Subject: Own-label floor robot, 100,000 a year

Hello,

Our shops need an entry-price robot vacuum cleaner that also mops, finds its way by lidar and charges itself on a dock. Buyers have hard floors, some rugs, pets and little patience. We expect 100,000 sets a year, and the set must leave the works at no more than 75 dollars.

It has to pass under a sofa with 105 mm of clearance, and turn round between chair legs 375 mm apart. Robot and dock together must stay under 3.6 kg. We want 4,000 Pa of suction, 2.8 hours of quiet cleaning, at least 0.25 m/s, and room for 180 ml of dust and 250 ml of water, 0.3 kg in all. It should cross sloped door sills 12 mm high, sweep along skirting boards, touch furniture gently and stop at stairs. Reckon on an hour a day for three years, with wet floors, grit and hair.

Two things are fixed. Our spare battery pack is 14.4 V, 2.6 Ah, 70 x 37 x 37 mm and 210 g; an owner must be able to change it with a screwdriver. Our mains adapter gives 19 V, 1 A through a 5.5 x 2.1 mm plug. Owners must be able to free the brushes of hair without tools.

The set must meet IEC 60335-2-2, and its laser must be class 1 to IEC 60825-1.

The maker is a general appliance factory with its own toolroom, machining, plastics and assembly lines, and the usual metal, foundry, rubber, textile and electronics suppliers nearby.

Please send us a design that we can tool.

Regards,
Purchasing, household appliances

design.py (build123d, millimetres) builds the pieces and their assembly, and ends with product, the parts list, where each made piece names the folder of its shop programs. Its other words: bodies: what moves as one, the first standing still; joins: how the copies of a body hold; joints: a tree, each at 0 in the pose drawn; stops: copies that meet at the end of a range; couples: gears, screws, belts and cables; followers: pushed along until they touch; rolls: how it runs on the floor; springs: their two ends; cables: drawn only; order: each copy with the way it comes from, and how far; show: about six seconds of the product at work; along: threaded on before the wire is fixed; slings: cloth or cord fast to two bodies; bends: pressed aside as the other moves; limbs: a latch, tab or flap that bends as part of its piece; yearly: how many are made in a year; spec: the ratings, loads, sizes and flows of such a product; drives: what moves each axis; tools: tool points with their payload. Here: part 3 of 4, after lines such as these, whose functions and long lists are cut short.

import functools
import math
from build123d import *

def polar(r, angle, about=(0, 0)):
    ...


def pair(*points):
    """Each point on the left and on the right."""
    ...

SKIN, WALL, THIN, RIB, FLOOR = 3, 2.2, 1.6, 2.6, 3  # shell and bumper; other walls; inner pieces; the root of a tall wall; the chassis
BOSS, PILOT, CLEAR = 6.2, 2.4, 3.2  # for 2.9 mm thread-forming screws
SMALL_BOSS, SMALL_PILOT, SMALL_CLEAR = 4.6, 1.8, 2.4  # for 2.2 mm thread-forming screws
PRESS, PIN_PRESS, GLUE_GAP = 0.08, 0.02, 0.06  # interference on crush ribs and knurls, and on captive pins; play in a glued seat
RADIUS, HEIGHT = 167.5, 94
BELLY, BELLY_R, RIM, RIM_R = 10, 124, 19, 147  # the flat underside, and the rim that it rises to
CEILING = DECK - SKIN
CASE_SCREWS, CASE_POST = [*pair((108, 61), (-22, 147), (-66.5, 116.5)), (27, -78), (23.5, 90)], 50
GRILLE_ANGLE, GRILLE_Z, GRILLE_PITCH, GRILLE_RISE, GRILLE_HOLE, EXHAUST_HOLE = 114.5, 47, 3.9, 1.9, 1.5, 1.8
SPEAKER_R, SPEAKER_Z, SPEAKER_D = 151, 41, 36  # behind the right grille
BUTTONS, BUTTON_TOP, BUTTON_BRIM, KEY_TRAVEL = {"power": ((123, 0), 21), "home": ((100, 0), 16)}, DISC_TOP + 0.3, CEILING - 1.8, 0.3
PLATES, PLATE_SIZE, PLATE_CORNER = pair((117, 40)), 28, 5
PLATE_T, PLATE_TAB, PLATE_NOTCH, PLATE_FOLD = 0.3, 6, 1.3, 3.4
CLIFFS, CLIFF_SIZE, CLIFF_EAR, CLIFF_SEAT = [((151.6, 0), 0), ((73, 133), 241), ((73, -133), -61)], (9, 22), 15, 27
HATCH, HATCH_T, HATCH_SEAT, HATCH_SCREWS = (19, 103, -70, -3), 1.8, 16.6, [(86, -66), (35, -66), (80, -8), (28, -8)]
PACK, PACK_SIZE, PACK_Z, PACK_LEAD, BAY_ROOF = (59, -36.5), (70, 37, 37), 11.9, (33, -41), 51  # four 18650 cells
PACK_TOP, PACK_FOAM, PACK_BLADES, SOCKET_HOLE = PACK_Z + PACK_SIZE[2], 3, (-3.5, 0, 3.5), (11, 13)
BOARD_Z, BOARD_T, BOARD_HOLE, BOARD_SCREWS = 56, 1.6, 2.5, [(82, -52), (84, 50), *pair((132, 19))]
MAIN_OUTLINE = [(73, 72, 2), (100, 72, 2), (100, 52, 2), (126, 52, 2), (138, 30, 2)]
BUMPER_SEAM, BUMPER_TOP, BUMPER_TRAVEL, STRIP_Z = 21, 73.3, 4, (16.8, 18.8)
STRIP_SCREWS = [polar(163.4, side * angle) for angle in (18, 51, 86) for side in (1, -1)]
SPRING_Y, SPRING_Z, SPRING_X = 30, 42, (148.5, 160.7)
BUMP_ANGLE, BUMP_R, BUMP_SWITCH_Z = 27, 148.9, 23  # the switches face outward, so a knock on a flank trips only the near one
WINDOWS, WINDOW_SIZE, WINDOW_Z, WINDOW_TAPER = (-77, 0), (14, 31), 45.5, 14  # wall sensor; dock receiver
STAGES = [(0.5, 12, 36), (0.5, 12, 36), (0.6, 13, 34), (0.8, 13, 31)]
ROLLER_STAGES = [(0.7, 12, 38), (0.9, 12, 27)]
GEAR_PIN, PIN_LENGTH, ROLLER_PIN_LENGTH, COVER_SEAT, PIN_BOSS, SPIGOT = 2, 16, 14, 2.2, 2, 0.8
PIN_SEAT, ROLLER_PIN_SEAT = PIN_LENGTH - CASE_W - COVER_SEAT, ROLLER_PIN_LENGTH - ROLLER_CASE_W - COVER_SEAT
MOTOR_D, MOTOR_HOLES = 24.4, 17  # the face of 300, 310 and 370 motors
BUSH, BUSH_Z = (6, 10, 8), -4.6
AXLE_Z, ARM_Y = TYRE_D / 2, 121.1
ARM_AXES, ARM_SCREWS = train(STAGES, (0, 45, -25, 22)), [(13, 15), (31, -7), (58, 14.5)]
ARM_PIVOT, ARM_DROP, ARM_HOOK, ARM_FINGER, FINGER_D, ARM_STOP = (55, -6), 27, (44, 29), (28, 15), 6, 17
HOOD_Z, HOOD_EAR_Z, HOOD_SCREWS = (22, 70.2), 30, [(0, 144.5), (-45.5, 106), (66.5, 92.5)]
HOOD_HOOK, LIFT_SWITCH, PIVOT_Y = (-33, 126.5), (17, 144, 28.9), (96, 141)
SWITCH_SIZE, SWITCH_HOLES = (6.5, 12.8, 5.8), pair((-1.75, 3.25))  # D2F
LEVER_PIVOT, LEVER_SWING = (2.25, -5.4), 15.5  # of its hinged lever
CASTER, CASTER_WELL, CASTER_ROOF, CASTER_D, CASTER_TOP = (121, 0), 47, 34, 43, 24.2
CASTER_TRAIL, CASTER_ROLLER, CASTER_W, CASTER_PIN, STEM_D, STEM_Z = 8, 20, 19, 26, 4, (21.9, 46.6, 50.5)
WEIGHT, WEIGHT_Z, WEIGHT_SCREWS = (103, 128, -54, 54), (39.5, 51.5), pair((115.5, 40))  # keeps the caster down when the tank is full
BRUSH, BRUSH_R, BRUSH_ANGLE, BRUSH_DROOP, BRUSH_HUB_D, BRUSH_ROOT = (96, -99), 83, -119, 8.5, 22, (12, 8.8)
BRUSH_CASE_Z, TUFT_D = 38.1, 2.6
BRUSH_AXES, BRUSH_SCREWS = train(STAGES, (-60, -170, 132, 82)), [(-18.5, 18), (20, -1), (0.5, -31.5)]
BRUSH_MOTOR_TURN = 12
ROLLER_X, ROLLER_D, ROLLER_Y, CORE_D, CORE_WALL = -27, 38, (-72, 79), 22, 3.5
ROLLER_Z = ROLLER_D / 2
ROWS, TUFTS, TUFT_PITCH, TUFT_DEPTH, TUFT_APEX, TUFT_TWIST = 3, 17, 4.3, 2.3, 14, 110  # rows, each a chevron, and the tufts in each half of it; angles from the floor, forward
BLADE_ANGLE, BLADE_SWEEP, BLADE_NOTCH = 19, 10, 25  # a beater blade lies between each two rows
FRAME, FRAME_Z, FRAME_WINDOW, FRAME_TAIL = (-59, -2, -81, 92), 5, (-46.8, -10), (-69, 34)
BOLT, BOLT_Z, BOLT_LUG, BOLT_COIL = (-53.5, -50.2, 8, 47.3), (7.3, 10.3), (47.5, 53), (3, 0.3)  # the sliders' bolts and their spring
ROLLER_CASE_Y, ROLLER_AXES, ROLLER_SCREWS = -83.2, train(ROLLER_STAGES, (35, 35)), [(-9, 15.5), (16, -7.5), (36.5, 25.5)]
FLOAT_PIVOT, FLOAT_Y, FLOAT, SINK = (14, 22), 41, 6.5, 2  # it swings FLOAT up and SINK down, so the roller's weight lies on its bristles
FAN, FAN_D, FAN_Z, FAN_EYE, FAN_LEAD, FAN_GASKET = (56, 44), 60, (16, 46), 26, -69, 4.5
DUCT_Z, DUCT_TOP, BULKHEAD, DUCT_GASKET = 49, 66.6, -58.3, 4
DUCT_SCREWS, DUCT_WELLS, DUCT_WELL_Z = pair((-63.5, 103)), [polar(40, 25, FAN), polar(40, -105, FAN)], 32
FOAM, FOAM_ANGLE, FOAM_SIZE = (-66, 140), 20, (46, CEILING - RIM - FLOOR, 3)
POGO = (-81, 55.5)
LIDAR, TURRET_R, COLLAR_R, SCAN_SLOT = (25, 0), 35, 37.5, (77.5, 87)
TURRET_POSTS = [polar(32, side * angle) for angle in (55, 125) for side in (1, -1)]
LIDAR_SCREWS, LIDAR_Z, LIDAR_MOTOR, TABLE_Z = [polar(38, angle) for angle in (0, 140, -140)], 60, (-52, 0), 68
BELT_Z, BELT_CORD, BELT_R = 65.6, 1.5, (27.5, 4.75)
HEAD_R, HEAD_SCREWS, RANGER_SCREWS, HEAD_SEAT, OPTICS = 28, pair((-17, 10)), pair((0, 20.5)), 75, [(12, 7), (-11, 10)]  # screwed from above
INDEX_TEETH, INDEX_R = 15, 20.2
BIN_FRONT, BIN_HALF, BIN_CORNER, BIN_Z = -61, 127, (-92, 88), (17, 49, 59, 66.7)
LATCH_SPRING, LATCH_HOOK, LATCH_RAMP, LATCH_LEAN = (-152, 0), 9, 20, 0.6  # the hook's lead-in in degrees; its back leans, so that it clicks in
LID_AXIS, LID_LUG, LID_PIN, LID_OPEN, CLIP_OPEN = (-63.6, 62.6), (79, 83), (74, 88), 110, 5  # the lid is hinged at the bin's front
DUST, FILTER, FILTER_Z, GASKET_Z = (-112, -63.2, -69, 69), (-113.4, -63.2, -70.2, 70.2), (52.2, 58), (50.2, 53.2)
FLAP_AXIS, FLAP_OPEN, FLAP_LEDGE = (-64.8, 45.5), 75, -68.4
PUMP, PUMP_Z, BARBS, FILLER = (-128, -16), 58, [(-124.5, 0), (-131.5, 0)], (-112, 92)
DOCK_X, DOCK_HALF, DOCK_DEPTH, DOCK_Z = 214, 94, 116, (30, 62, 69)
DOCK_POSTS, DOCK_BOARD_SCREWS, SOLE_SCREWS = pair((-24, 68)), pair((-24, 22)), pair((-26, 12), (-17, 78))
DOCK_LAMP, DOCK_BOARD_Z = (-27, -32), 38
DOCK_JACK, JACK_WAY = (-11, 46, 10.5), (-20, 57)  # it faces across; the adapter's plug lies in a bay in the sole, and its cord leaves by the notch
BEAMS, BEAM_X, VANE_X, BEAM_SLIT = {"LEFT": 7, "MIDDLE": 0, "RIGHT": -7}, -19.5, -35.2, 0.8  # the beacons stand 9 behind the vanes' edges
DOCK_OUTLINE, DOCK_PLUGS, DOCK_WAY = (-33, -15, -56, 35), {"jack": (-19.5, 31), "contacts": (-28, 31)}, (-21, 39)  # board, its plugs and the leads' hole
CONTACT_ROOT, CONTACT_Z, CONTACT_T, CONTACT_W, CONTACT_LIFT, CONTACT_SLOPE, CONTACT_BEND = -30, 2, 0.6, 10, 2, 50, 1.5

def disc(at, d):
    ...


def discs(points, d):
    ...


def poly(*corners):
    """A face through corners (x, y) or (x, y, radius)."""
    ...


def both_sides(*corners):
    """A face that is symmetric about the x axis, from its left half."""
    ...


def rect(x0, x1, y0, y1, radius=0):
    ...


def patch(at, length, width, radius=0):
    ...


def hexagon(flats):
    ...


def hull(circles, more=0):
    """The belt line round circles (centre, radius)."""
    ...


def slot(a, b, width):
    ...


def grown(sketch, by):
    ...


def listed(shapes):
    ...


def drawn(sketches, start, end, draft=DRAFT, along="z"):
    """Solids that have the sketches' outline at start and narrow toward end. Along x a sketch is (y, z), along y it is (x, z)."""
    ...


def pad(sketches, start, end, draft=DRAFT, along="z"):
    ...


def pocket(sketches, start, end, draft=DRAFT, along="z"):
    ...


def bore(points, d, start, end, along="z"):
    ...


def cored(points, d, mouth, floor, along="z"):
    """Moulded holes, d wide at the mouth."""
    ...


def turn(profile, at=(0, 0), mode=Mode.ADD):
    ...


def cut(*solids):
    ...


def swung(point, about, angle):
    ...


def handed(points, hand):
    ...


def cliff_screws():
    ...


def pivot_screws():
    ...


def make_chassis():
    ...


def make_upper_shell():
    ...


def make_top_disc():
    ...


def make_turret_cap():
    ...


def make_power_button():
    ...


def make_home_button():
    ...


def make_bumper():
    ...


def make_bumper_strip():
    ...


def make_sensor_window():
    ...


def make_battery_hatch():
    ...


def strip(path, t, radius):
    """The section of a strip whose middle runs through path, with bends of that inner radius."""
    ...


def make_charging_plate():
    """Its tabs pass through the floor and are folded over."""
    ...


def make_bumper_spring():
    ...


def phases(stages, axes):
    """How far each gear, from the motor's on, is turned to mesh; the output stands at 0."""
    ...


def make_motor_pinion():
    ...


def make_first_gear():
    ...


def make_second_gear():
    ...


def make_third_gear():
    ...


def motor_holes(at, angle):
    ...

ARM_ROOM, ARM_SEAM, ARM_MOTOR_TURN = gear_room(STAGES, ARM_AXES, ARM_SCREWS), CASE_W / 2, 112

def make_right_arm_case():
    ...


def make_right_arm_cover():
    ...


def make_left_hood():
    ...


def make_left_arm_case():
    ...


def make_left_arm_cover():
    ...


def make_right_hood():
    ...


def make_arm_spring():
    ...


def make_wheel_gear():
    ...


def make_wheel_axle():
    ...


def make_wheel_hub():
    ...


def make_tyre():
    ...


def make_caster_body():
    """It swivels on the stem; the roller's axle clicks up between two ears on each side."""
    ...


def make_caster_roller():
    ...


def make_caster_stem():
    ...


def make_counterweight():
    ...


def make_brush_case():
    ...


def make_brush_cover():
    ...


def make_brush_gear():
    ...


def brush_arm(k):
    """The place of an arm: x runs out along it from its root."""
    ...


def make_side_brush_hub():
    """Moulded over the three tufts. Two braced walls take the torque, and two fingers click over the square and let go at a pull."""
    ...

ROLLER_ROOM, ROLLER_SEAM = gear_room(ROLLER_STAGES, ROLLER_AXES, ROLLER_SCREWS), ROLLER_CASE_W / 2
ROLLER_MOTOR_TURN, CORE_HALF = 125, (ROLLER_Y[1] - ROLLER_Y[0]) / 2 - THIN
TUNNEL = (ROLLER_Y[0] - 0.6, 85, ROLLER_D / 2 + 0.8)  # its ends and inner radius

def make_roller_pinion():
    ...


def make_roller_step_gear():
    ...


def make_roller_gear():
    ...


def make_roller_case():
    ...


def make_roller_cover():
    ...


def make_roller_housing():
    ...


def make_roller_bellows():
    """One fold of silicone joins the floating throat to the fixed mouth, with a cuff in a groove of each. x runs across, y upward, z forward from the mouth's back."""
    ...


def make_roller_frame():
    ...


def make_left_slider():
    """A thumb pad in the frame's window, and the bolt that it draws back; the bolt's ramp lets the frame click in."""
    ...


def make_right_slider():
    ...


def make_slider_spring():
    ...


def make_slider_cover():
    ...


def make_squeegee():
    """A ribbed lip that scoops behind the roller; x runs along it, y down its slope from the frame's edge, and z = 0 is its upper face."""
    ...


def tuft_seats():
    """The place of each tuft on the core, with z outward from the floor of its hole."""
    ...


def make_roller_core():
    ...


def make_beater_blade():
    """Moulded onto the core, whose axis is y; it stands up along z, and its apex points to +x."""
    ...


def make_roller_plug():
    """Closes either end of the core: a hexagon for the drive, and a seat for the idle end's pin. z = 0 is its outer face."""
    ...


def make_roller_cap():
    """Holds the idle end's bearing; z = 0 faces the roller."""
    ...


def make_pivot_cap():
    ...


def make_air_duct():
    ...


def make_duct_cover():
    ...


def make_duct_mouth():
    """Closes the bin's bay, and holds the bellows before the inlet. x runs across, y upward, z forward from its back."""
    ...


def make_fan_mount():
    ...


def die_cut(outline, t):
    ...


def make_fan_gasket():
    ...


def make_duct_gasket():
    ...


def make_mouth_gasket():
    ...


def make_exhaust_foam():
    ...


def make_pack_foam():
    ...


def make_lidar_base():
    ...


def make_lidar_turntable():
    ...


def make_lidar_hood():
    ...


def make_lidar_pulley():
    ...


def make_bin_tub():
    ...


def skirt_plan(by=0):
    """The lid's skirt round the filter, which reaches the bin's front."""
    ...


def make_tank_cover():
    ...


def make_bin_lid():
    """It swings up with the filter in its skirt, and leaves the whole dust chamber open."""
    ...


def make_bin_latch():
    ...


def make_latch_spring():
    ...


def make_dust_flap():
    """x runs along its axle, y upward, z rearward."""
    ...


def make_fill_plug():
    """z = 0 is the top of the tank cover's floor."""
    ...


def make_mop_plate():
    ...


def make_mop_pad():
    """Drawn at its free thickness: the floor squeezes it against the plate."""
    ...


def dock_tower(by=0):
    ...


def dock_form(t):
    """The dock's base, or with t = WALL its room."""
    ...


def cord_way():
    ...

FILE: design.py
def make_dock_base():
    (deck, top, _), (x, y, z) = DOCK_Z, DOCK_JACK
    panel = rect(x - 9, -1, y, y + THIN)
    with BuildPart() as part:
        add(dock_form(0))
        cut(dock_form(WALL))
        add(drawn(panel, z + 4, top - 1, -0.5)[0] & dock_form(1))
        pad(panel, z + 4, 5.2, 0.5)
        pocket(slot((x, z), (x, 0), 8.2), y - 1, y + 3, 0, "y")  # for an M8 panel socket
        pad(discs(DOCK_POSTS, 10), deck - 1, top - 10)
        pad(discs(DOCK_BOARD_SCREWS, SMALL_BOSS + 0.4), deck - 1, DOCK_BOARD_Z)
        pad(discs(SOLE_SCREWS, SMALL_BOSS + 0.4), deck - 1, 6)
        pad(discs([(CONTACT_ROOT, y) for _, y in PLATES], SMALL_BOSS + 0.4), deck - 1, CONTACT_Z + CONTACT_T)
        pocket(discs(DOCK_POSTS, 6.8), deck - 3, top - 10 - WALL)
        pocket([patch((x - DOCK_X + 16, y), 54, CONTACT_W + 3, 2) for x, y in PLATES], 0, 12, 0)
        cut(cord_way())
        pocket([patch(DOCK_WAY, 8, 5, 2), disc(JACK_WAY, 6)], deck - 3, deck + 1, 0)  # for the leads
        bore(DOCK_POSTS, CLEAR, deck, top)
        cored(DOCK_BOARD_SCREWS, SMALL_PILOT, DOCK_BOARD_Z, deck)
        cored(SOLE_SCREWS + [(CONTACT_ROOT, y) for _, y in PLATES], SMALL_PILOT + 0.05, CONTACT_Z, 20)
    return part.part


def make_dock_window():
    deck, top, _ = DOCK_Z
    with BuildPart() as part:
        pad((dock_tower() - dock_tower(-WALL)) & rect(-50, -14.5, -99, 99), deck, top - 0.4)
    return part.part


def beam_vanes():
    """Two T-shaped vanes: the middle beacon shines through the slit between them, and each outer one only to its own side of the dock's centre line."""
    pitch = BEAMS["LEFT"]
    return [rect(VANE_X, VANE_X + 1.2, side * BEAM_SLIT, side * (pitch + BEAM_SLIT)) + rect(VANE_X, BEAM_X + 1, side * (pitch / 2 - 0.6), side * (pitch / 2 + 0.6))
            for side in (1, -1)]


def make_dock_cap():
    _, low, top = DOCK_Z
    outline = both_sides((-42, DOCK_HALF - 0.7, 24), (-0.7, DOCK_HALF - 0.7, 3.3))
    with BuildPart() as part:
        pad(outline, low, top, 2)
        fillet(part.faces().sort_by(Axis.Z)[-1].edges(), 2.5)
        pocket(grown(outline, -1.8), low, top - WALL, 2)
        pad((dock_tower(0.6) - dock_tower(-2.4)) & rect(-50, -14, -99, 99), top - 1, low)  # closes the gap over the window
        pad(discs(DOCK_POSTS, BOSS), top - 1, low - 10)
        pad(beam_vanes(), DOCK_BOARD_Z + BOARD_T + 0.2, top - 1, -0.5)
        pad(rect(VANE_X - 1, VANE_X + 1, -9, 9), top - 1, low)
        cored(DOCK_POSTS, PILOT, low - 10, top - WALL)
        pocket(patch(DOCK_LAMP, 7, 2.2, 0.5), low, top, 0)
    return part.part


def make_light_pipe():
    """y runs upward, and is 0 at the cap's top."""
    with BuildPart() as part:
        pad(rect(GLUE_GAP / 2 - 3.5, 3.5 - GLUE_GAP / 2, -WALL, 0) + poly((-4.5, -WALL), (4.5, -WALL), (4.5, -4), (2, -27), (-2, -27), (-4.5, -4)), -1.1, 1.1, 0)
    return part.part


def make_dock_sole():
    with BuildPart() as part:
        pad(rect(-62, -6.5, 2.4 - DOCK_HALF, DOCK_HALF - 2.4, 2) - rect(-21.5, 0, -30, DOCK_JACK[1] - 1, 3), 0, 1.5, 0)
        pad(discs(SOLE_SCREWS, 7.4), 1, 6)
        pocket(discs(SOLE_SCREWS, 4.8), 0, 4.4)
        bore(SOLE_SCREWS, SMALL_CLEAR, 0, 6)
        bore([(CONTACT_ROOT, y) for _, y in PLATES], 6, 0, 1.5)
    return part.part


def contact_path():
    """The middle of a dock contact under the robot, from its root at the origin: flat, along its leaf, up, over the hump and down."""
    hump, rise, mid = PLATES[0][0] - DOCK_X - CONTACT_ROOT, BELLY - PLATE_T - CONTACT_Z - CONTACT_T, CONTACT_T / 2
    lift, slope = math.tan(math.radians(CONTACT_LIFT)), math.tan(math.radians(CONTACT_SLOPE))
    leaf = ((-9.5 - hump) * slope - rise) / (slope - lift)
    return [(6, mid), (-6, mid), (-6 - leaf, mid + leaf * lift), (hump + 3.5, mid + rise), (hump - 3.5, mid + rise),
            (hump - 3.5 - 0.8 * rise / slope, mid + 0.2 * rise)]


def make_dock_contact():
    with BuildPart() as part:
        pad(strip(contact_path(), CONTACT_T, CONTACT_BEND), -CONTACT_W / 2, CONTACT_W / 2, 0, "y")
        bore([(0, 0)], SMALL_CLEAR, -1, 1)
    return part.part


# Boards

def make_main_board():
    with BuildPart() as part:
        pad(both_sides(*MAIN_OUTLINE), 0, BOARD_T, 0)
        bore(BOARD_SCREWS, BOARD_HOLE, 0, BOARD_T)
    return part.part


def make_dock_board():
    with BuildPart() as part:
        pad(rect(*DOCK_OUTLINE, 1.5), 0, BOARD_T, 0)
        bore(DOCK_BOARD_SCREWS, BOARD_HOLE, 0, BOARD_T)
    return part.part


# Bought parts

def screw(d, length, head, high, point):
    """A pan-head screw with a cross recess."""
    with BuildPart() as part:
        turn([(0, -length), (point[0] / 2, -length), (d / 2, point[1] - length), (d / 2, 0), (head / 2, 0), (head / 2, high / 2), (0.32 * head, high), (0, high)])
        pocket(patch((0, 0), 0.5 * head, 0.12 * head) + patch((0, 0), 0.12 * head, 0.5 * head), high, high / 2, 0)
    return part.part


def tapping_screw(d, length):
    return screw(d, length, {2.2: 4.2, 2.9: 5.5}[d], 0.83 * d, (0.2 * d, 0.8 * d))


def machine_screw(d, length):
    return screw(d, length, {2: 4, 3: 5.6}[d], 0.8 * d, (0.76 * d, 0.12 * d))


def dowel(d, length):
    with BuildPart() as part:
        Cylinder(d / 2, length, align=(Align.CENTER, Align.CENTER, Align.MIN))
        chamfer(part.edges().filter_by(GeomType.CIRCLE), d / 10)
    return part.part


def sleeve(inner, outer, length):
    return die_cut(disc((0, 0), outer) - disc((0, 0), inner), length)


def motor_can(length, thread, encoder=False):
    """z = 0 is the mounting face; the shaft points to +z."""
    with BuildPart() as part:
        turn([(1.05, THIN), (3.1, THIN), (3.1, 0), (MOTOR_D / 2, 0, 0.8), (MOTOR_D / 2, 2.5 - length), (MOTOR_D / 2 - 0.3, 2.5 - length), (MOTOR_D / 2 - 0.3, -length),
              (3, -length), (3, -length - 1), (1.05, -length - 1)])
        bore(motor_holes((0, 0), 0), thread, -3.2, 0)
        pad([patch((0, side * 9), 2, 0.5) for side in (1, -1)], -length, -length - 2.5, 0)  # terminals
        if encoder:
            pad(disc((0, 0), 22) - disc((0, 0), 6.4), -length - 0.6, -length - 1.8, 0)
            pad(discs([polar(8.6, 45), polar(8.6, -45)], 2.8), -length - 1.8, -length - 4.5, 0)  # Hall sensors, in quadrature on the 22-pole magnet
    return part.part


def motor_rotor(length, magnet=False):
    with BuildPart() as part:
        turn([(0, 7), (0.8, 7), (1, 6.8), (1, -length - 1), (0, -length - 1)])
        if magnet:
            pad(disc((0, 0), 2), -length, -length - 3, 0)
            pad(disc((0, 0), 13), -length - 2.2, -length - 4.7, 0)
    return part.part


def make_fan():
    r, (low, top) = FAN_D / 2, FAN_Z
    with BuildPart() as part:
        turn([(1.55, low), (r, low), (r, top, 2), (FAN_EYE / 2, top), (FAN_EYE / 2, top - 3.2), (r - 1.5, top - 3.2), (r - 1.5, low + 11), (1.55, low + 11)])
        pad(rect(-27, 0, 11, r - 0.2) - disc((0, 0), FAN_D - 2), low + 9, top - 2, 0)
        pocket(rect(-28, 0, 12.5, r - 1.7), low + 11, top - 3.5, 0)  # the outlet
    return part.part


def make_impeller():
    low = FAN_Z[0]
    with BuildPart() as part:
        turn([(0, low + 1), (1.5, low + 1), (1.5, low + 12), (23, low + 12), (23, low + 13.2), (7, low + 13.2), (3, low + 20), (0, low + 20)])
        pad([slot(polar(11, 40 * k), polar(22, 40 * k - 38), 1) for k in range(9)], low + 13, low + 26, 0)
    return part.part


def make_battery_pack():
    length, width, height = PACK_SIZE
    with BuildPart() as part:
        pad(rect(-width / 2, width / 2, 0, height, 9.2), -length / 2, length / 2, 0, "x")
        fillet(part.edges().group_by(Axis.X)[0] + part.edges().group_by(Axis.X)[-1], 1)
        pocket([patch((PACK_LEAD[0] - PACK[0] + x, PACK_LEAD[1] - PACK[1]), 0.8, 5.4) for x in PACK_BLADES], height, height - 4, 0)
    return part.part


def make_pack_socket():
    """It clicks into the bay's roof from below, and the pack slides onto its blades."""
    catch, top = BAY_ROOF + WALL + 0.05, BAY_ROOF + 12
    wing = poly((4.5, top), (5.5, top), (6.9, catch), (6.1, catch), (5.05, top - 2), (4.5, top - 2))
    with BuildPart() as part:
        pad(patch((0, 0), 14, 16, 1), BAY_ROOF - 1.6, BAY_ROOF, 0)
        pad(grown(patch((0, 0), *SOCKET_HOLE, 0.5), -0.05), BAY_ROOF, catch - 0.4, 0)
        pad(patch((0, 0), 10.6, 9.4), BAY_ROOF, top, 0)
        add([Rot(Z=angle) * drawn(wing, -2, 2, 0, "x")[0] for angle in (0, 180)])
        pad([patch((x, 0), 0.8, 5) for x in PACK_BLADES], BAY_ROOF - 1.6, PACK_TOP - 3.5, 0)
    return part.part


def make_cliff_sensor():
    with BuildPart() as part:
        pad(patch((0, 0), *CLIFF_SIZE), RIM, CLIFF_SEAT + 1.5, 0)
        pad(slot((0, 8), (0, CLIFF_EAR), 5.5) - disc((0, CLIFF_EAR), SMALL_CLEAR), CLIFF_SEAT, CLIFF_SEAT + 1.5, 0)
        pocket(discs(pair((0, 5.8)), 6.4), RIM, RIM + 1.6, 0)
        pad(discs(pair((0, 5.8)), 5), RIM + 1.6, RIM + 0.3, 35)  # sender and receiver
    return part.part


def make_infrared_sensor():
    with BuildPart() as part:
        pad(patch((0, 0), 10, 24, 2), -5, 0, 0)
    return part.part


def make_microswitch():
    """It is pressed along -x."""
    with BuildPart() as part:
        pad(patch((0, 0), *SWITCH_SIZE[:2]), -SWITCH_SIZE[2] / 2, SWITCH_SIZE[2] / 2, 0)
        bore(SWITCH_HOLES, 2, -4, 4)
        pocket(disc(LEVER_PIVOT, 1.3) + rect(LEVER_PIVOT[0], 4, -6, -5), -1.85, 1.85, 0)  # the lever's hinge
    return part.part


def make_switch_lever():
    (x, y), face = LEVER_PIVOT, SWITCH_SIZE[0] / 2
    flat = [(x, y - 0.1), (face + 0.22, y - 0.1), (face + 0.22, 7.7), (face + 0.02, 7.7), (face + 0.02, y + 0.1), (x, y + 0.1)]
    with BuildPart() as part:
        pad(disc(LEVER_PIVOT, 1.2) + poly(*[swung(corner, LEVER_PIVOT, -LEVER_SWING) for corner in flat]), -1.8, 1.8, 0)
    return part.part


def make_key_switch():
    with BuildPart() as part:
        pad(patch((0, 0), 6, 6), 0, 3.6, 0)
        bore([(0, 0)], 3.6, 1.2 - KEY_TRAVEL, 3.6)
    return part.part


def make_key_stem():
    with BuildPart() as part:
        pad(disc((0, 0), 3.5), 1.2, 9.5, 0)
    return part.part


def make_speaker():
    r = SPEAKER_D / 2
    with BuildPart() as part:
        turn([(0, 0.5), (4, 0), (r - 2.5, 1.5), (r, 1.5), (r, -1.5), (r - 5, -1.5), (8, -3.5), (8, -7), (0, -7)])
    return part.part


def pogo_block(pins):
    """z = 0 is its mating face; three contacts stand out by pins."""
    with BuildPart() as part:
        pad(patch((0, 0), 12, 4), -6, 0, 0)
        if pins:
            pad(discs([(x, 0) for x in (-4, 0, 4)], 1.5), 0, pins, 0)
    return part.part


def make_slip_ring():
    seat = LIDAR_Z + THIN - 6.7
    with BuildPart() as part:
        turn([(0, seat - 12), (6.25, seat - 12), (6.25, seat), (8, seat), (8, seat + 1), (2.8, seat + 1), (2.8, seat - 9), (0, seat - 9)])
    return part.part


def make_slip_ring_rotor():
    with BuildPart() as part:
        pad(disc((0, 0), 5.5), LIDAR_Z - 14, LIDAR_Z + 2, 0)
    return part.part


def make_laser_ranger():
    low, eye = TABLE_Z + THIN, sum(SCAN_SLOT) / 2
    with BuildPart() as part:
        pad(rect(-8, 10, -17, 17, 2), low, SCAN_SLOT[1] + 0.5, 0)
        pocket(rect(-9, 11, -8, 8), low, low + 6, 0)
        pad([disc((y, eye), d) for y, d in OPTICS], 10, 20, 0, "x")
        pocket([disc((y, eye), d - 2) for y, d in OPTICS], 20, 19, 0, "x")
        pad(slot(*RANGER_SCREWS, 5.5) - rect(-8, 10, -16, 16) - discs(RANGER_SCREWS, SMALL_CLEAR), HEAD_SEAT, HEAD_SEAT + THIN, 0)
    return part.part


def make_light_fork():
    with BuildPart() as part:
        pad(patch((INDEX_R, 0), 7, 4), TABLE_Z - 5, TABLE_Z, 0)
        pocket(patch((INDEX_R, 0), 3, 5), TABLE_Z - 5, TABLE_Z - 1.6, 0)
    return part.part


def make_lidar_belt():
    path = hull([((0, 0), BELT_R[0]), (LIDAR_MOTOR, BELT_R[1])]).outer_wire()
    with BuildPart() as part:
        with BuildSketch(Plane(path @ 0, z_dir=path % 0)):
            Circle(BELT_CORD / 2)
        sweep(path=path)
    return part.part


def make_side_tuft():
    """Its tip is bent up by the floor."""
    tip, droop = BRUSH_R - BRUSH_ROOT[0], math.radians(BRUSH_DROOP)
    knee = (BRUSH_ROOT[1] - 0.8) / math.sin(droop)
    with BuildPart() as part:
        for x, z, width, thick in ((12.4, 0, 3.6, 2.2), (knee, 0, 4, 1.5), (tip, (tip - knee) * math.tan(droop), 4.2, 1.5)):
            with BuildSketch(Plane.YZ.offset(x)), Locations((0, z)):
                Rectangle(width, thick)
        loft(ruled=True)
        pad(disc((0, 0), TUFT_D), -0.9, 12.6, 0, "x")
    return part.part


def make_roller_tuft():
    """Folded round a staple, which is shot into the core; it flares toward its tip."""
    tip, root = (ROLLER_D - CORE_D) / 2 + TUFT_DEPTH - 0.1, (TUFT_D + PRESS / 2) / 2
    with BuildPart() as part:
        turn([(0, 0), (root, 0), (root, TUFT_DEPTH), (1.75, tip), (0, tip)])
    return part.part


def make_filter():
    """Its mesh faces down; its foam edge grips in the lid's skirt."""
    x0, x1, y0, y1 = FILTER
    with BuildPart() as part:
        pad(grown(rect(*FILTER, 1), PRESS / 2), *FILTER_Z)
        pleats = [(y0 + 5 + 2.25 * k, FILTER_Z[1] + 0.1 - 4.6 * (k % 2)) for k in range(59)]
        pocket(poly(*pleats, (pleats[-1][0], 70), (pleats[0][0], 70)), x0 + 5, x1 - 5, 0, "x")
        pad(patch((x0 + 4, 0), 1.2, 16), FILTER_Z[0], FILTER_Z[0] - 5, 0)  # a tab to pull it out by
    return part.part


def make_filter_gasket():
    """Under the lid's skirt and the filter's edge."""
    return die_cut(skirt_plan() - rect(DUST[0], DUST[1] - 1.4, *DUST[2:], 3), GASKET_Z[1] - GASKET_Z[0])

def make_pump():
    """z runs from the back of its head toward the two nozzles."""
    nozzles = [(x - PUMP[0], 0) for x, _ in BARBS]
    with BuildPart() as part:
        pad(patch((0, 0), 12, 12, 3), -22, 0, 0)
        pad(patch((0, 0), 14, 12, 1), -0.5, 7.5, 0)
        pad(discs(nozzles, 3.6), 7.5, 11.5, 0)
        bore(nozzles, 1.8, 3, 12)
        pocket(slot(*nozzles, 4), 1.5, 4.5, 0)  # the diaphragm's chamber
    return part.part


def make_hose():
    """A moulded elbow, from a barb at the origin, up and over toward -y; its bore is stretched over 3.6."""
    rise = PUMP_Z - BIN_Z[1] - WALL
    with BuildPart() as part:
        with BuildLine(Plane.YZ):
            FilletPolyline((0, 0), (0, rise), (PUMP[1] + 7.5 - BARBS[0][1], rise), radius=3.8)
        with BuildSketch():
            Circle(2.75)
            Circle(1.5, mode=Mode.SUBTRACT)
        sweep()
    return part.part


def make_dock_jack():
    with BuildPart() as part:
        turn([(2.8, 2), (5, 2), (5, 0), (4, 0), (4, -8), (3.25, -8), (3.25, -13), (0, -13), (0, 0), (1, 0), (1, -7), (2.8, -7)])
    return part.part


def make_jack_nut():
    with BuildPart() as part:
        pad(hexagon(13) - disc((0, 0), 8), 0, 4, 0)
    return part.part


# Places

def facing(origin, z, x=None):
    """A place whose z points along z; its x is level, and its y upward, unless x is given."""
    return Location(Plane(origin, x_dir=x or ((-z[1], z[0], 0) if z[:2] != (0, 0) else (1, 0, 0)), z_dir=z))


def screws(points, z, way=1, frame=Pos()):
    """Screws that bear at height z; way = -1 turns their heads down."""
    return [frame * Pos(*at, z) * Rot(X=90 - 90 * way) for at in points]


def gear_places(frame, stages, axes):
    return [frame * Pos(*at) * Rot(Z=angle) for at, angle in zip(axes, phases(stages, axes))]


def at(place, x=0, y=0, z=0):
    return [round(v, 3) for v in (place * Pos(x, y, z)).position]


X, Y, Z, BACK, RIGHT, DOWN = (1, 0, 0), (0, 1, 0), (0, 0, 1), (-1, 0, 0), (0, -1, 0), (0, 0, -1)
ARMS = [(facing((0, side * ARM_Y, AXLE_Z), (0, side, 0), X), -side) for side in (1, -1)]  # left, right: place and hand
BRUSH_CASE, ROLLER_CASE = facing((*BRUSH, BRUSH_CASE_Z), DOWN), facing((ROLLER_X, ROLLER_CASE_Y, ROLLER_Z), (0, -1, 0), X)
TRAINS = [gear_places(frame, STAGES, handed(ARM_AXES, hand)) for frame, hand in ARMS] + [gear_places(BRUSH_CASE, STAGES, BRUSH_AXES)]
ROLLER_TRAIN = gear_places(ROLLER_CASE, ROLLER_STAGES, ROLLER_AXES)
WHEEL_MOTORS = [frame * Pos(*handed(ARM_AXES, hand)[0], -THIN) * Rot(Z=hand * ARM_MOTOR_TURN) for frame, hand in ARMS]
BRUSH_MOTOR = BRUSH_CASE * Pos(*BRUSH_AXES[0], -THIN) * Rot(Z=BRUSH_MOTOR_TURN)
ROLLER_MOTOR = ROLLER_CASE * Pos(*ROLLER_AXES[0], -THIN) * Rot(Z=ROLLER_MOTOR_TURN)
TURRET, DOCK, SWIVEL = Pos(*LIDAR), Pos(DOCK_X, 0), Pos(*CASTER)
SCAN_MOTOR = TURRET * Pos(*LIDAR_MOTOR, LIDAR_Z) * Rot(Z=90)
ROLLER = facing((ROLLER_X, sum(ROLLER_Y) / 2, ROLLER_Z), (0, -1, 0), X)
BLADES = [Pos(ROLLER_X, sum(ROLLER_Y) / 2, ROLLER_Z) * Rot(Y=-BLADE_ANGLE - 360 * k / ROWS) * Rot(X=180) for k in range(ROWS)]
SQUEEGEE = facing((FRAME_WINDOW[0], sum(ROLLER_Y) / 2, FRAME_Z + 0.5), (-1, 0, -1), Y) * Pos(Z=-0.9)
MOUTH, BOLT_AXIS = facing((BULKHEAD, 0, 0), X), (sum(BOLT[:2]) / 2, sum(BOLT_Z) / 2)
IDLE_END = facing((ROLLER_X, ROLLER_Y[1] + 0.3, ROLLER_Z), Y, X)
CASTER_AXLE = facing((CASTER[0] - CASTER_TRAIL, 0, CASTER_ROLLER / 2), Y, X)
SWITCHES = ([Rot(Z=side * BUMP_ANGLE) * Pos(BUMP_R, 0, BUMP_SWITCH_Z + SWITCH_SIZE[2] / 2) * Rot(X=180 * (side > 0)) for side in (1, -1)]
            + [facing((LIFT_SWITCH[0], side * LIFT_SWITCH[1], LIFT_SWITCH[2]), Y, Z) for side in (1, -1)])
PANES = [Rot(Z=angle) * facing((RADIUS - 3.9, 0, WINDOW_Z), X) for angle in WINDOWS]
KEYS = [Pos(*spot, BOARD_Z + BOARD_T) for spot, _ in BUTTONS.values()]
JACK = DOCK * facing(DOCK_JACK, RIGHT, Z)
CANS = {370: 30.8, 310: 18.3, 300: 12.3}  # lengths of the motors

if __name__ == "__main__":
    long_screw, small_screw = tapping_screw(2.9, 9.5), tapping_screw(2.2, 6.5)
    m3_screw, m2_screw, gear_pin = machine_screw(3, 4), machine_screw(2, 4), dowel(GEAR_PIN, PIN_LENGTH)
    charging_plate, cliff_sensor, pack_foam, bumper_spring = make_charging_plate(), make_cliff_sensor(), make_pack_foam(), make_bumper_spring()
    microswitch, switch_lever, key_switch, key_stem = make_microswitch(), make_switch_lever(), make_key_switch(), make_key_stem()
    sensor_window, infrared_sensor, pivot_cap = make_sensor_window(), make_infrared_sensor(), make_pivot_cap()
    pinion, first_gear, second_gear, third_gear = make_motor_pinion(), make_first_gear(), make_second_gear(), make_third_gear()
    wheel_gear, wheel_axle, wheel_hub, tyre, arm_spring = make_wheel_gear(), make_wheel_axle(), make_wheel_hub(), make_tyre(), make_arm_spring()
    wheel_motor, wheel_rotor = motor_can(CANS[370], 3, encoder=True), motor_rotor(CANS[370], magnet=True)
    side_tuft, roller_tuft, beater_blade, roller_plug = make_side_tuft(), make_roller_tuft(), make_beater_blade(), make_roller_plug()
    hose, dock_contact = make_hose(), make_dock_contact()
    assembly = Compound(children=[
        Pos() * make_chassis(),  # Chassis-1
        Pos() * make_upper_shell(),  # Upper shell-1
        *[place * long_screw for place in screws(CASE_SCREWS, CASE_POST - WALL, -1)],  # Case screw
        Pos() * make_top_disc(),  # Top disc-1
        TURRET * make_turret_cap(),  # Turret cap-1
        *[place * tapping_screw(2.2, 9.5) for place in screws(TURRET_POSTS, CEILING, -1, TURRET)],  # Turret screw
        Pos(*BUTTONS["power"][0]) * make_power_button(),  # Power button-1
        Pos(*BUTTONS["home"][0]) * make_home_button(),  # Home button-1
        *[place * key_switch for place in KEYS],  # Key switch
        *[place * key_stem for place in KEYS],  # Key stem
        Pos(Z=BOARD_Z) * make_main_board(),  # Main board-1
        *[place * small_screw for place in screws(BOARD_SCREWS, BOARD_Z + BOARD_T)],  # Board screw
        Pos(*PACK, PACK_Z) * make_battery_pack(),  # Battery pack-1
        Pos(*PACK_LEAD) * make_pack_socket(),  # Pack socket-1
        *[Pos(PACK[0] + x, PACK[1], BAY_ROOF - PACK_FOAM) * pack_foam for x in (-5, 21)],  # Pack foam
        Pos() * make_battery_hatch(),  # Battery hatch-1
        *[place * small_screw for place in screws(HATCH_SCREWS, HATCH_SEAT - 1.4, -1)],  # Hatch screw
        *[Pos(*spot, BELLY) * charging_plate for spot in PLATES],  # Charging plate
        *[Pos(*spot) * Rot(Z=angle) * cliff_sensor for spot, angle in CLIFFS],  # Cliff sensor
        *[place * small_screw for place in screws(cliff_screws(), CLIFF_SEAT + 1.5)],  # Cliff screw
        *[place * microswitch for place in SWITCHES],  # Microswitch
        *[place * switch_lever for place in SWITCHES],  # Switch lever
        Rot(Z=-GRILLE_ANGLE) * facing((SPEAKER_R, 0, SPEAKER_Z), X) * make_speaker(),  # Speaker-1
        Pos(*FOAM) * Rot(Z=FOAM_ANGLE) * facing((0, -FOAM_SIZE[2] / 2, CEILING - FOAM_SIZE[1] / 2), Y) * make_exhaust_foam(),  # Exhaust foam-1
        Pos() * make_bumper(),  # Bumper-1
        Pos() * make_bumper_strip(),  # Bumper strip-1
        *[place * small_screw for place in screws(STRIP_SCREWS, STRIP_Z[1] + 0.4, -1)],  # Strip screw
        *[facing((SPRING_X[0], side * SPRING_Y, SPRING_Z), X) * bumper_spring for side in (1, -1)],  # Bumper spring
        *[place * sensor_window for place in PANES],  # Sensor window
        PANES[0] * infrared_sensor,  # Wall sensor-1
        PANES[1] * infrared_sensor,  # Dock receiver-1
        Pos() * make_left_hood(),  # Left hood-1
        Pos() * make_right_hood(),  # Right hood-1
        *[place * long_screw for place in screws(pair(*HOOD_SCREWS), HOOD_EAR_Z + WALL)],  # Hood screw
        ARMS[0][0] * make_left_arm_case(),  # Left arm case-1
        ARMS[1][0] * make_right_arm_case(),  # Right arm case-1
        ARMS[0][0] * make_left_arm_cover(),  # Left arm cover-1
        ARMS[1][0] * make_right_arm_cover(),  # Right arm cover-1
        *[place * small_screw for frame, hand in ARMS for place in screws(handed(ARM_SCREWS, hand), ARM_SEAM + WALL, 1, frame)],  # Arm screw
        *[frame * Pos(*handed([ARM_PIVOT], hand)[0], PIVOT_Y[0] - ARM_Y) * dowel(3, PIVOT_Y[1] - PIVOT_Y[0]) for frame, hand in ARMS],  # Arm pivot
        *[facing((HOOD_HOOK[0], side * HOOD_HOOK[1], AXLE_Z + ARM_HOOK[1]), X) * arm_spring for side in (1, -1)],  # Arm spring
        *[place * wheel_motor for place in WHEEL_MOTORS],  # Wheel motor
        *[place * wheel_rotor for place in WHEEL_MOTORS],  # Wheel motor rotor
        *[place * m3_screw for motor in (*WHEEL_MOTORS, ROLLER_MOTOR) for place in screws(motor_holes((0, 0), 0), THIN, 1, motor)],  # Motor screw
        *[places[0] * pinion for places in TRAINS],  # Motor pinion
        *[places[1] * first_gear for places in TRAINS],  # First gear
        *[places[2] * second_gear for places in TRAINS],  # Second gear
        *[places[3] * third_gear for places in TRAINS],  # Third gear
        *[place * Pos(Z=-PIN_SEAT) * gear_pin for places in TRAINS for place in places[1:4]],  # Gear pin
        *[frame * wheel_gear for frame, _ in ARMS],  # Wheel gear
        *[frame * wheel_axle for frame, _ in ARMS],  # Wheel axle
        *[frame * Pos(Z=BUSH_Z) * sleeve(*BUSH) for frame, _ in ARMS],  # Wheel bush
        *[frame * wheel_hub for frame, _ in ARMS],  # Wheel hub
        *[frame * tyre for frame, _ in ARMS],  # Tyre
        *[screws([(0, 0)], -15, -1, frame)[0] * machine_screw(3, 6) for frame, _ in ARMS],  # Wheel screw
        SWIVEL * make_caster_body(),  # Caster body-1
        SWIVEL * make_caster_stem(),  # Caster stem-1
        CASTER_AXLE * make_caster_roller(),  # Caster roller-1
        CASTER_AXLE * Pos(Z=-CASTER_PIN / 2) * dowel(2, CASTER_PIN),  # Caster axle-1
        Pos() * make_counterweight(),  # Counterweight-1
        *[place * tapping_screw(2.9, 19) for place in screws(WEIGHT_SCREWS, WEIGHT_Z[1])],  # Weight screw
        BRUSH_CASE * make_brush_case(),  # Brush case-1
        BRUSH_CASE * make_brush_cover(),  # Brush cover-1
        *[place * tapping_screw(2.2, 9.5) for place in screws(BRUSH_SCREWS, ARM_SEAM - WALL, -1, BRUSH_CASE)],  # Brush case screw
        BRUSH_MOTOR * motor_can(CANS[310], 2),  # Brush motor-1
        BRUSH_MOTOR * motor_rotor(CANS[310]),  # Brush motor rotor-1
        *[place * m2_screw for motor in (BRUSH_MOTOR, SCAN_MOTOR) for place in screws(motor_holes((0, 0), 0), THIN, 1, motor)],  # Small motor screw
        BRUSH_CASE * make_brush_gear(),  # Brush gear-1
        Pos(*BRUSH) * make_side_brush_hub(),  # Side brush hub-1
        *[Pos(*BRUSH) * brush_arm(k) * side_tuft for k in range(3)],  # Side brush tuft
        Pos() * make_roller_housing(),  # Roller housing-1
        *[Pos(*spot, FLOAT_PIVOT[1] + 2.7) * pivot_cap for spot in pivot_screws()],  # Pivot cap
        *[place * long_screw for place in screws(pivot_screws(), FLOAT_PIVOT[1] + 2.7 + WALL)],  # Pivot screw
        MOUTH * make_roller_bellows(),  # Roller bellows-1
        MOUTH * make_duct_mouth(),  # Duct mouth-1
        MOUTH * Pos(Z=-DUCT_GASKET) * make_mouth_gasket(),  # Mouth gasket-1
        Pos() * make_roller_frame(),  # Roller frame-1
        Pos() * make_left_slider(),  # Left slider-1
        Pos() * make_right_slider(),  # Right slider-1
        facing((BOLT_AXIS[0], -BOLT[2], BOLT_AXIS[1]), Y) * make_slider_spring(),  # Slider spring-1
        Pos(Z=BOLT_Z[1] + 0.2) * make_slider_cover(),  # Slider cover-1
        SQUEEGEE * make_squeegee(),  # Squeegee-1
        ROLLER_CASE * make_roller_case(),  # Roller case-1
        ROLLER_CASE * make_roller_cover(),  # Roller cover-1
        *[place * tapping_screw(2.2, 13) for place in screws(ROLLER_SCREWS[:2], ROLLER_SEAM + WALL, 1, ROLLER_CASE)],  # Roller case screw
        screws(ROLLER_SCREWS[2:], ROLLER_SEAM + WALL, 1, ROLLER_CASE)[0] * small_screw,  # Roller cover screw-1
        ROLLER_MOTOR * motor_can(CANS[370], 3),  # Roller motor-1
        ROLLER_MOTOR * motor_rotor(CANS[370]),  # Roller motor rotor-1
        ROLLER_TRAIN[0] * make_roller_pinion(),  # Roller pinion-1
        ROLLER_TRAIN[1] * make_roller_step_gear(),  # Roller step gear-1
        ROLLER_TRAIN[1] * Pos(Z=-ROLLER_PIN_SEAT) * dowel(GEAR_PIN, ROLLER_PIN_LENGTH),  # Roller gear pin-1
        ROLLER_CASE * make_roller_gear(),  # Roller gear-1
        ROLLER_CASE * Pos(Z=ROLLER_CASE_Y - TUNNEL[0] + 0.2) * sleeve(6, 9, 8),  # Roller bush-1
        ROLLER * make_roller_core(),  # Roller core-1
        *[facing((ROLLER_X, y, ROLLER_Z), (0, way, 0), X) * roller_plug for y, way in zip(ROLLER_Y, (1, -1))],  # Roller plug
        *[place * beater_blade for place in BLADES],  # Beater blade
        *[ROLLER * seat * roller_tuft for seat in tuft_seats()],  # Roller tuft
        IDLE_END * Pos(Z=-12.3) * dowel(3, 16),  # Roller pin-1
        IDLE_END * make_roller_cap(),  # Roller cap-1
        IDLE_END * Pos(Z=0.6) * sleeve(3, 4.3, 3),  # Roller bearing inner-1
        IDLE_END * Pos(Z=0.6) * sleeve(4.6, 7, 3),  # Roller bearing outer-1
        Pos(*FAN) * make_fan_mount(),  # Fan mount-1
        Pos(*FAN) * make_fan(),  # Fan-1
        Pos(*FAN) * make_impeller(),  # Fan impeller-1
        Pos(*FAN, DUCT_Z - FAN_GASKET) * make_fan_gasket(),  # Fan gasket-1
        Pos() * make_air_duct(),  # Air duct-1
        Pos() * make_duct_cover(),  # Duct cover-1
        facing((BULKHEAD - DUCT_GASKET, 0, 0), X) * make_duct_gasket(),  # Duct gasket-1
        *[place * long_screw for place in screws(DUCT_SCREWS, DUCT_Z + THIN) + screws(DUCT_WELLS, DUCT_WELL_Z + WALL)],  # Duct screw
        facing((BULKHEAD, *POGO), BACK) * pogo_block(BULKHEAD - BIN_FRONT),  # Pogo pins-1
        TURRET * make_lidar_base(),  # Lidar base-1
        *[place * long_screw for place in screws(LIDAR_SCREWS, LIDAR_Z, -1, TURRET)],  # Lidar screw
        TURRET * Pos(Z=LIDAR_Z + THIN - 5) * sleeve(17, 19.9, 5),  # Lidar bearing inner-1
        TURRET * Pos(Z=LIDAR_Z + THIN - 5) * sleeve(20.4, 26, 5),  # Lidar bearing outer-1
        TURRET * make_slip_ring(),  # Slip ring-1
        TURRET * make_slip_ring_rotor(),  # Slip ring rotor-1
        TURRET * make_lidar_turntable(),  # Lidar turntable-1
        TURRET * make_lidar_hood(),  # Lidar hood-1
        *[place * small_screw for place in screws(HEAD_SCREWS, HEAD_SEAT + WALL, 1, TURRET)],  # Lidar hood screw
        TURRET * make_laser_ranger(),  # Lidar ranger-1
        *[place * small_screw for place in screws(RANGER_SCREWS, HEAD_SEAT + THIN, 1, TURRET)],  # Ranger screw
        TURRET * make_light_fork(),  # Lidar encoder fork-1
        SCAN_MOTOR * motor_can(CANS[300], 2),  # Lidar motor-1
        SCAN_MOTOR * motor_rotor(CANS[300]),  # Lidar motor rotor-1
        TURRET * Pos(*LIDAR_MOTOR) * make_lidar_pulley(),  # Lidar pulley-1
        TURRET * Pos(Z=BELT_Z) * make_lidar_belt(),  # Lidar belt-1
        Pos() * make_bin_tub(),  # Bin tub-1
        Pos() * make_tank_cover(),  # Tank cover-1
        Pos() * make_bin_lid(),  # Bin lid-1
        *[facing((LID_AXIS[0], side * LID_PIN[0], LID_AXIS[1]), (0, side, 0)) * dowel(2, LID_PIN[1] - LID_PIN[0]) for side in (1, -1)],  # Lid pin
        Pos() * make_bin_latch(),  # Bin latch-1
        Pos(*LATCH_SPRING, BIN_Z[0] + WALL) * make_latch_spring(),  # Latch spring-1
        facing((FLAP_AXIS[0], 0, FLAP_AXIS[1]), BACK) * make_dust_flap(),  # Dust flap-1
        Pos() * make_filter(),  # Filter-1
        Pos(Z=GASKET_Z[0]) * make_filter_gasket(),  # Filter gasket-1
        Pos(*FILLER, BIN_Z[1] + WALL) * make_fill_plug(),  # Fill plug-1
        facing((*PUMP, PUMP_Z), Y) * make_pump(),  # Water pump-1
        *[Pos(*spot, BIN_Z[1] + WALL) * hose for spot in BARBS],  # Hose
        facing((BIN_FRONT, *POGO), X) * pogo_block(0),  # Pogo pads-1
        Pos() * make_mop_plate(),  # Mop plate-1
        Pos() * make_mop_pad(),  # Mop pad-1
        DOCK * make_dock_base(),  # Dock base-1
        DOCK * make_dock_window(),  # Dock window-1
        DOCK * make_dock_cap(),  # Dock cap-1
        *[place * long_screw for place in screws(DOCK_POSTS, DOCK_Z[1] - 10 - WALL, -1, DOCK)],  # Dock cap screw
        DOCK * facing((*DOCK_LAMP, DOCK_Z[2]), (0, -1, 0)) * make_light_pipe(),  # Light pipe-1
        DOCK * Pos(Z=DOCK_BOARD_Z) * make_dock_board(),  # Dock board-1
        *[place * small_screw for place in screws(DOCK_BOARD_SCREWS, DOCK_BOARD_Z + BOARD_T, 1, DOCK)],  # Dock board screw
        *[DOCK * Pos(CONTACT_ROOT, y, CONTACT_Z) * dock_contact for _, y in PLATES],  # Dock contact
        *[place * small_screw for place in screws([(CONTACT_ROOT, y) for _, y in PLATES], CONTACT_Z, -1, DOCK)],  # Contact screw
        DOCK * make_dock_sole(),  # Dock sole-1
        *[place * small_screw for place in screws(SOLE_SCREWS, 4.4, -1, DOCK)],  # Sole screw
        JACK * make_dock_jack(),  # Dock jack-1
        JACK * Pos(Z=-THIN - 4) * make_jack_nut(),  # Jack nut-1
    ])


def made(material, finish, *names, **more):
    return {name: {"folder": name.lower().replace(" ", "_"), "material": material, "finish": finish, **more} for name in names}


def bought(what, *names, **more):
    return {name: {"bought": what, **more} for name in names}


def unit(what, finish, material, grams, **more):
    """The parts of one bought unit, with the grams of each."""
    return {name: {"bought": what, "finish": finish, "material": material, "grams": mass, **more} for name, mass in grams.items()}


def motor(name, what, grams, shaft, thread):
    holes = [{"male": False, "d": thread, "pitch": {2: 0.4, 3: 0.5}[thread], "from": [x, y, 0], "to": [x, y, -3.2]} for x, y in motor_holes((0, 0), 0)]
    return {**unit(what, "zinc steel", "steel", {name: grams}, threads=holes), **unit(what, "steel", "steel", {name + " rotor": shaft})}


def copies(name, *numbers):
    return [f"{name}-{k}" for k in numbers or (1,)]


def all_of(name, count):
    return copies(name, *range(1, count + 1))


def ones(*names):
    return [f"{name}-1" for name in names]


def joined(how, *pairs):
    return [[a, b, how] for a, b in pairs]


def put(names, way=Z, travel=40, **more):
    return {"put": listed(names), "from": list(way), "travel": travel, **more}


def group(name, first, *steps):
    return {"group": name, "steps": [{"put": listed(first)}, *listed(list(steps))]}


def hinge(name, on, place, axis, **more):
    return {"name": name, "type": "hinge", "on": on, "moves": name, "at": list(place), "axis": list(axis), **more}


def slide(name, on, place, axis, travel, **more):
    return {"name": name, "type": "slide", "on": on, "moves": name, "at": list(place), "axis": list(axis), "range": [-travel, 0], **more}


BLACK, GLOSS, GREY, IVORY = "#232325 plastic", "#141416 plastic", "#55565a plastic", "#e8e6df plastic"
PIECES = {
    **made("PBT-GF30", BLACK, "Left arm case", "Right arm case", "Left arm cover", "Right arm cover", "Brush case", "Brush cover", "Roller case", "Roller cover"),
    **made("ABS", BLACK, "Roller cap", "Pivot cap", "Bin latch", "Dust flap"),
    **made("acrylic", GLOSS, "Top disc"),
    **made("ABS", "#d9d9d6 plastic", "Roller core", "Roller plug"),
    **made("PC-ABS V0", BLACK, "Chassis", "Battery hatch"),  # they enclose the cells
    **made("PC-ABS", BLACK, "Upper shell", "Bumper", "Bumper strip", "Left hood", "Right hood", "Roller housing", "Roller frame", "Slider cover",
           "Air duct", "Duct cover", "Duct mouth", "Lidar base", "Lidar turntable", "Lidar hood", "Mop plate", "Dock base", "Dock cap", "Dock sole"),
    **made("PC-ABS", GLOSS, "Turret cap"),
    **made("PC", BLACK, "Power button", "Home button"),
    **made("PC", "#08080a plastic", "Sensor window", "Dock window"),  # dyed to pass infrared
    **made("PC", "clear", "Bin tub", "Tank cover", "Bin lid", "Light pipe"),
    **made("acetal (POM)", IVORY, "Motor pinion", "First gear", "Second gear", "Third gear", "Wheel gear", "Brush gear", "Roller pinion", "Roller step gear",
           "Roller gear", "Lidar pulley", "Caster roller"),
    **made("acetal (POM)", BLACK, "Wheel hub", "Caster body", "Side brush hub", "Left slider", "Right slider"),
    **made("TPU", "#3c3c3e rubber", "Tyre"),
    **made("TPE", "#cfcfcc rubber", "Beater blade"),
    **made("silicone", "grey rubber", "Roller bellows", "Fan mount", "Fill plug"),
    **made("rubber EPDM", "grey rubber", "Squeegee"),
    **made("foam", "black foam", "Fan gasket", "Duct gasket", "Mouth gasket", "Filter gasket", "Exhaust foam", "Pack foam"),
    **made("fabric", "#2f8fd6 fabric", "Mop pad"),
    **made("steel DC01", "nickel", "Charging plate", set=True),
    **made("phosphor bronze", "nickel", "Dock contact", flexible=True),
    **made("cold-heading steel C10C", "zinc steel", "Caster stem", "Wheel axle"),
    **made("mild steel S235", "zinc steel", "Counterweight"),
    **made("spring steel", "steel", "Bumper spring", "Arm spring"),
    **made("stainless steel 304", "stainless steel", "Latch spring", "Slider spring"),
    **made("FR4", "green", "Main board", "Dock board"),
    **bought("TAPPING 2.9x9.5", "Case screw", "Hood screw", "Pivot screw", "Duct screw", "Lidar screw", "Dock cap screw"),
    **bought("TAPPING 2.2x6.5", "Hatch screw", "Strip screw", finish="blackened steel"),
    **bought("TAPPING 2.2x6.5", "Board screw", "Dock board screw", "Cliff screw", "Arm screw", "Roller cover screw", "Lidar hood screw", "Ranger screw",
             "Contact screw", "Sole screw"),
    **bought("TAPPING 2.2x9.5", "Turret screw", "Brush case screw"),
    **bought("TAPPING 2.2x13", "Roller case screw"), **bought("TAPPING 2.9x19", "Weight screw"),
    **bought("ISO7045 M3x4", "Motor screw"), **bought("ISO7045 M3x6", "Wheel screw"), **bought("ISO7045 M2x4", "Small motor screw"),  # with a locking patch on the thread
    **bought("ISO2338 2x16", "Gear pin"), **bought("ISO2338 2x14", "Roller gear pin"), **bought("ISO2338 3x45", "Arm pivot"), **bought("ISO2338 2x26", "Caster axle"),
    **unit("steel pin 2 x 14, knurled at one end", "steel", "steel", {"Lid pin": 0.35}),
    **unit("steel pin 3 x 16, knurled at one end", "steel", "steel", {"Roller pin": 0.9}),
    **bought("BEARING 683", "Roller bearing inner", "Roller bearing outer"), **bought("BEARING 6803", "Lidar bearing inner", "Lidar bearing outer"),
    **bought("JACK 5.5x2.1", "Dock jack"), **bought("ISO4035 M8x1", "Jack nut"),
    **unit("sintered bronze bush 6 x 10 x 8", "bronze", "sintered bronze", {"Wheel bush": 2.7}),
    **unit("sintered bronze bush 6 x 9 x 8", "bronze", "sintered bronze", {"Roller bush": 1.9}),
    **motor("Wheel motor", "brushed DC motor 370, 12 V 4 W 4500 rpm, with knurled shaft, Hall encoder and suppression capacitors", 56, 2, 3),
    **motor("Roller motor", "brushed DC motor 370, 12 V 8 W 9200 rpm, with knurled shaft and suppression capacitors", 54, 1, 3),
    **motor("Brush motor", "brushed DC motor 310, 12 V 1.5 W 8400 rpm, with knurled shaft and suppression capacitors", 28, 0.6, 2),
    **motor("Lidar motor", "brushed DC motor 300, 5 V 0.4 W 1800 rpm, with knurled shaft and suppression capacitors", 21, 0.5, 2),
    **unit("brushless motor with blower fan, 14.4 V 30 W 4000 Pa 32000 rpm, with driver and speed encoder output", "black plastic", "PBT-GF30", {"Fan": 105, "Fan impeller": 25}),
    **unit("Li-ion battery pack 4S1P 18650, 14.4 V 2.6 Ah, with protection board and thermistor", "#2a62c9 plastic", "lithium-ion cells", {"Battery pack": 210}),
    **unit("3-pin blade connector for a battery pack, snap-in, 7 A", "black plastic", "PA6", {"Pack socket": 2.5}),
    **unit("infrared cliff sensor module 3.3 V", GREY, "PC", {"Cliff sensor": 3}),
    **unit("infrared wall sensor module 3.3 V", "black plastic", "PC", {"Wall sensor": 2}),
    **unit("infrared receiver module 38 kHz 3.3 V", "black plastic", "PC", {"Dock receiver": 2}),
    **unit("lever microswitch D2F, 30 V 0.1 A", "black plastic", "PBT-GF30", {"Microswitch": 0.6}),
    **unit("lever microswitch D2F, 30 V 0.1 A", "stainless steel", "stainless spring steel 301", {"Switch lever": 0.1}),
    **unit("tactile switch 6 x 6 x 9.5, 1.6 N", "black plastic", "PA6", {"Key switch": 0.25, "Key stem": 0.1}),
    **unit("speaker 36 mm 8 ohm 1 W", "black plastic", "steel", {"Speaker": 11}),
    **unit("3-pin pogo connector 4 mm pitch, 1 A, sprung side", "black plastic", "PA6", {"Pogo pins": 0.7}),
    **unit("3-pin pogo connector 4 mm pitch, 1 A, pad side", "black plastic", "PA6", {"Pogo pads": 0.6}),
    **unit("capsule slip ring 12.5 mm, 4 ways 1 A", "black plastic", "ABS", {"Slip ring": 4, "Slip ring rotor": 1}),
    **unit("laser triangulation range sensor 5 V 1 W, 785 nm class 1", "black plastic", "PC", {"Lidar ranger": 24}),
    **unit("slotted optical encoder sensor 5 V, open collector", "black plastic", "PC", {"Lidar encoder fork": 0.3}),
    **unit("round belt 61 x 1.5", "black rubber", "rubber NBR", {"Lidar belt": 0.5}),
    **unit("nylon bristle tuft 2.6 x 72", "black plastic", "PA6", {"Side brush tuft": 0.4}, flexible=True),
    **unit("nylon bristle tuft 2.6 x 10 with its staple", GREY, "PA6", {"Roller tuft": 0.05}),
    **unit("pleated washable H12 filter 140 x 50 x 6, with mesh and foam edge", "white plastic", "PET fleece", {"Filter": 17}),
    **unit("micro diaphragm water pump 5 V 0.5 W, with anti-siphon valve", "white plastic", "ABS", {"Water pump": 12}),
    **unit("silicone hose elbow 3 x 5.5", "clear", "silicone", {"Hose": 0.3}, tube=5.5),
}

RUN, BIN_RUN = 300, 120  # how far the robot leaves its dock, and the bin its bay
SIDES, ROLLER_TUFTS = (("left", 1), ("right", -1)), all_of("Roller tuft", 2 * TUFTS * ROWS)
BODIES, JOINTS, COUPLES, JOINS, STOPS, SPRINGS, DRIVES, MODULES = {"chassis": ["Chassis-1"]}, [], [], [], [], [], [], []


def gear_train(name, carrier, stages, places, axis, gears, riders):
    """Bodies, hinges and couples of a spur train; gears run from the motor's pinion to the output, and riders turn with those two."""
    names = [f"{name} motor", *[f"{name} gear {k}" for k in range(1, len(stages))], name]
    for body, place, gear in zip(names, places, gears):
        BODIES[body] = [gear]
        JOINTS.append(hinge(body, carrier, at(place, z=5), axis))
    BODIES[names[0]] += riders[0]
    BODIES[name] += riders[1]
    COUPLES.extend({"follows": names[k], "drive": names[k + 1], "ratio": -wheel / pinion, "between": gears[k:k + 2]} for k, (_, pinion, wheel) in enumerate(stages))
    JOINS.append([gears[0], riders[0][0], "press"])


def small_gears(n):
    return [f"{gear}-{n}" for gear in ("Motor pinion", "First gear", "Second gear", "Third gear")]


for n, (side, sign) in enumerate(SIDES, 1):
    arm, wheel, out, back = f"{side} arm", f"{side} wheel", (0, sign, 0), (0, -sign, 0)
    case, cover, hood = ones(f"{side.title()} arm case", f"{side.title()} arm cover", f"{side.title()} hood")
    can, rotor, bush, gear, axle, hub, tread, pivot, spring = (f"{name}-{n}" for name in ("Wheel motor", "Wheel motor rotor", "Wheel bush", "Wheel gear", "Wheel axle",
                                                                                          "Wheel hub", "Tyre", "Arm pivot", "Arm spring"))
    pins, cover_screws, can_screws = copies("Gear pin", *range(3 * n - 2, 3 * n + 1)), copies("Arm screw", *range(3 * n - 2, 3 * n + 1)), copies("Motor screw", 2 * n - 1, 2 * n)
    switch = [f"Microswitch-{n + 2}", f"Switch lever-{n + 2}"]
    BODIES[arm] = [case, cover, can, bush, *pins, *cover_screws, *can_screws]
    JOINTS.append(hinge(arm, "chassis", (ARM_PIVOT[0], sign * ARM_Y, AXLE_Z + ARM_PIVOT[1]), (0, -1, 0), range=[0, ARM_DROP], lifted=True))
    gear_train(wheel, arm, STAGES, TRAINS[n - 1], Y, [*small_gears(n), gear], ([rotor], [axle, hub, tread, f"Wheel screw-{n}"]))
    JOINS += [[bush, case, "press"], [gear, axle, "press"], [tread, hub, "overmould"], [pivot, hood, "press"], [switch[0], hood, "press"],
              *[[pin, cover, "press"] for pin in pins]]
    STOPS += [{"joint": arm, "at": 0, "between": [case, "Upper shell-1"]}, {"joint": arm, "at": ARM_DROP, "between": [cover, hood]}]
    SPRINGS.append({"copy": spring, "from": ["chassis", [HOOD_HOOK[0], sign * HOOD_HOOK[1], AXLE_Z + ARM_HOOK[1]]],
                    "to": [arm, [ARM_HOOK[0] - 3.5, sign * HOOD_HOOK[1], AXLE_Z + ARM_HOOK[1]]]})
    SPRINGS.append({"copy": f"Bumper spring-{n}", "from": ["chassis", [SPRING_X[0], sign * SPRING_Y, SPRING_Z]], "to": ["bumper", [SPRING_X[1], sign * SPRING_Y, SPRING_Z]]})
    DRIVES.append({"joint": wheel, "by": [can, rotor], "rated": 0.2, "peak": 0.8, "speed": 480})
    MODULES += [
        group(f"{side} tyred wheel", hub, {"put": [tread], "in_place": "poured"}),  # the tyre is injected round the hub
        group(f"{side} motor half", case, put(bush, back), put([can, rotor], back), put(can_screws, out), put(small_gears(n)[0], out)),
        group(f"{side} output", gear, put(axle, back)),
        group(f"{side} drive", cover, put(pins, back), [put(g, back) for g in (f"@{side} output", *small_gears(n)[:0:-1], f"@{side} motor half")],
              put(cover_screws, out), put(f"@{side} tyred wheel", back), put(f"Wheel screw-{n}", back)),
        group(f"{side} wheel module", hood, put(switch, Z, 60), put(f"@{side} drive", Z, 80), put(pivot, out, 50), put(spring))]

gear_train("side brush", "chassis", STAGES, TRAINS[2], Z, [*small_gears(3), "Brush gear-1"], (["Brush motor rotor-1"], ["Side brush hub-1", *all_of("Side brush tuft", 3)]))

BODIES["roller float"] = [*ones("Roller housing", "Roller bellows", "Roller frame", "Slider cover", "Slider spring", "Squeegee",
                                "Roller case", "Roller cover", "Roller cover screw", "Roller motor",
                                "Roller gear pin", "Roller bush", "Roller cap", "Roller bearing outer"),
                          *all_of("Roller case screw", 2), *copies("Motor screw", 5, 6)]
JOINTS.append(hinge("roller float", "chassis", (FLOAT_PIVOT[0], 0, FLOAT_PIVOT[1]), Y, range=[-SINK, FLOAT], lifted=True, holds_by="load"))
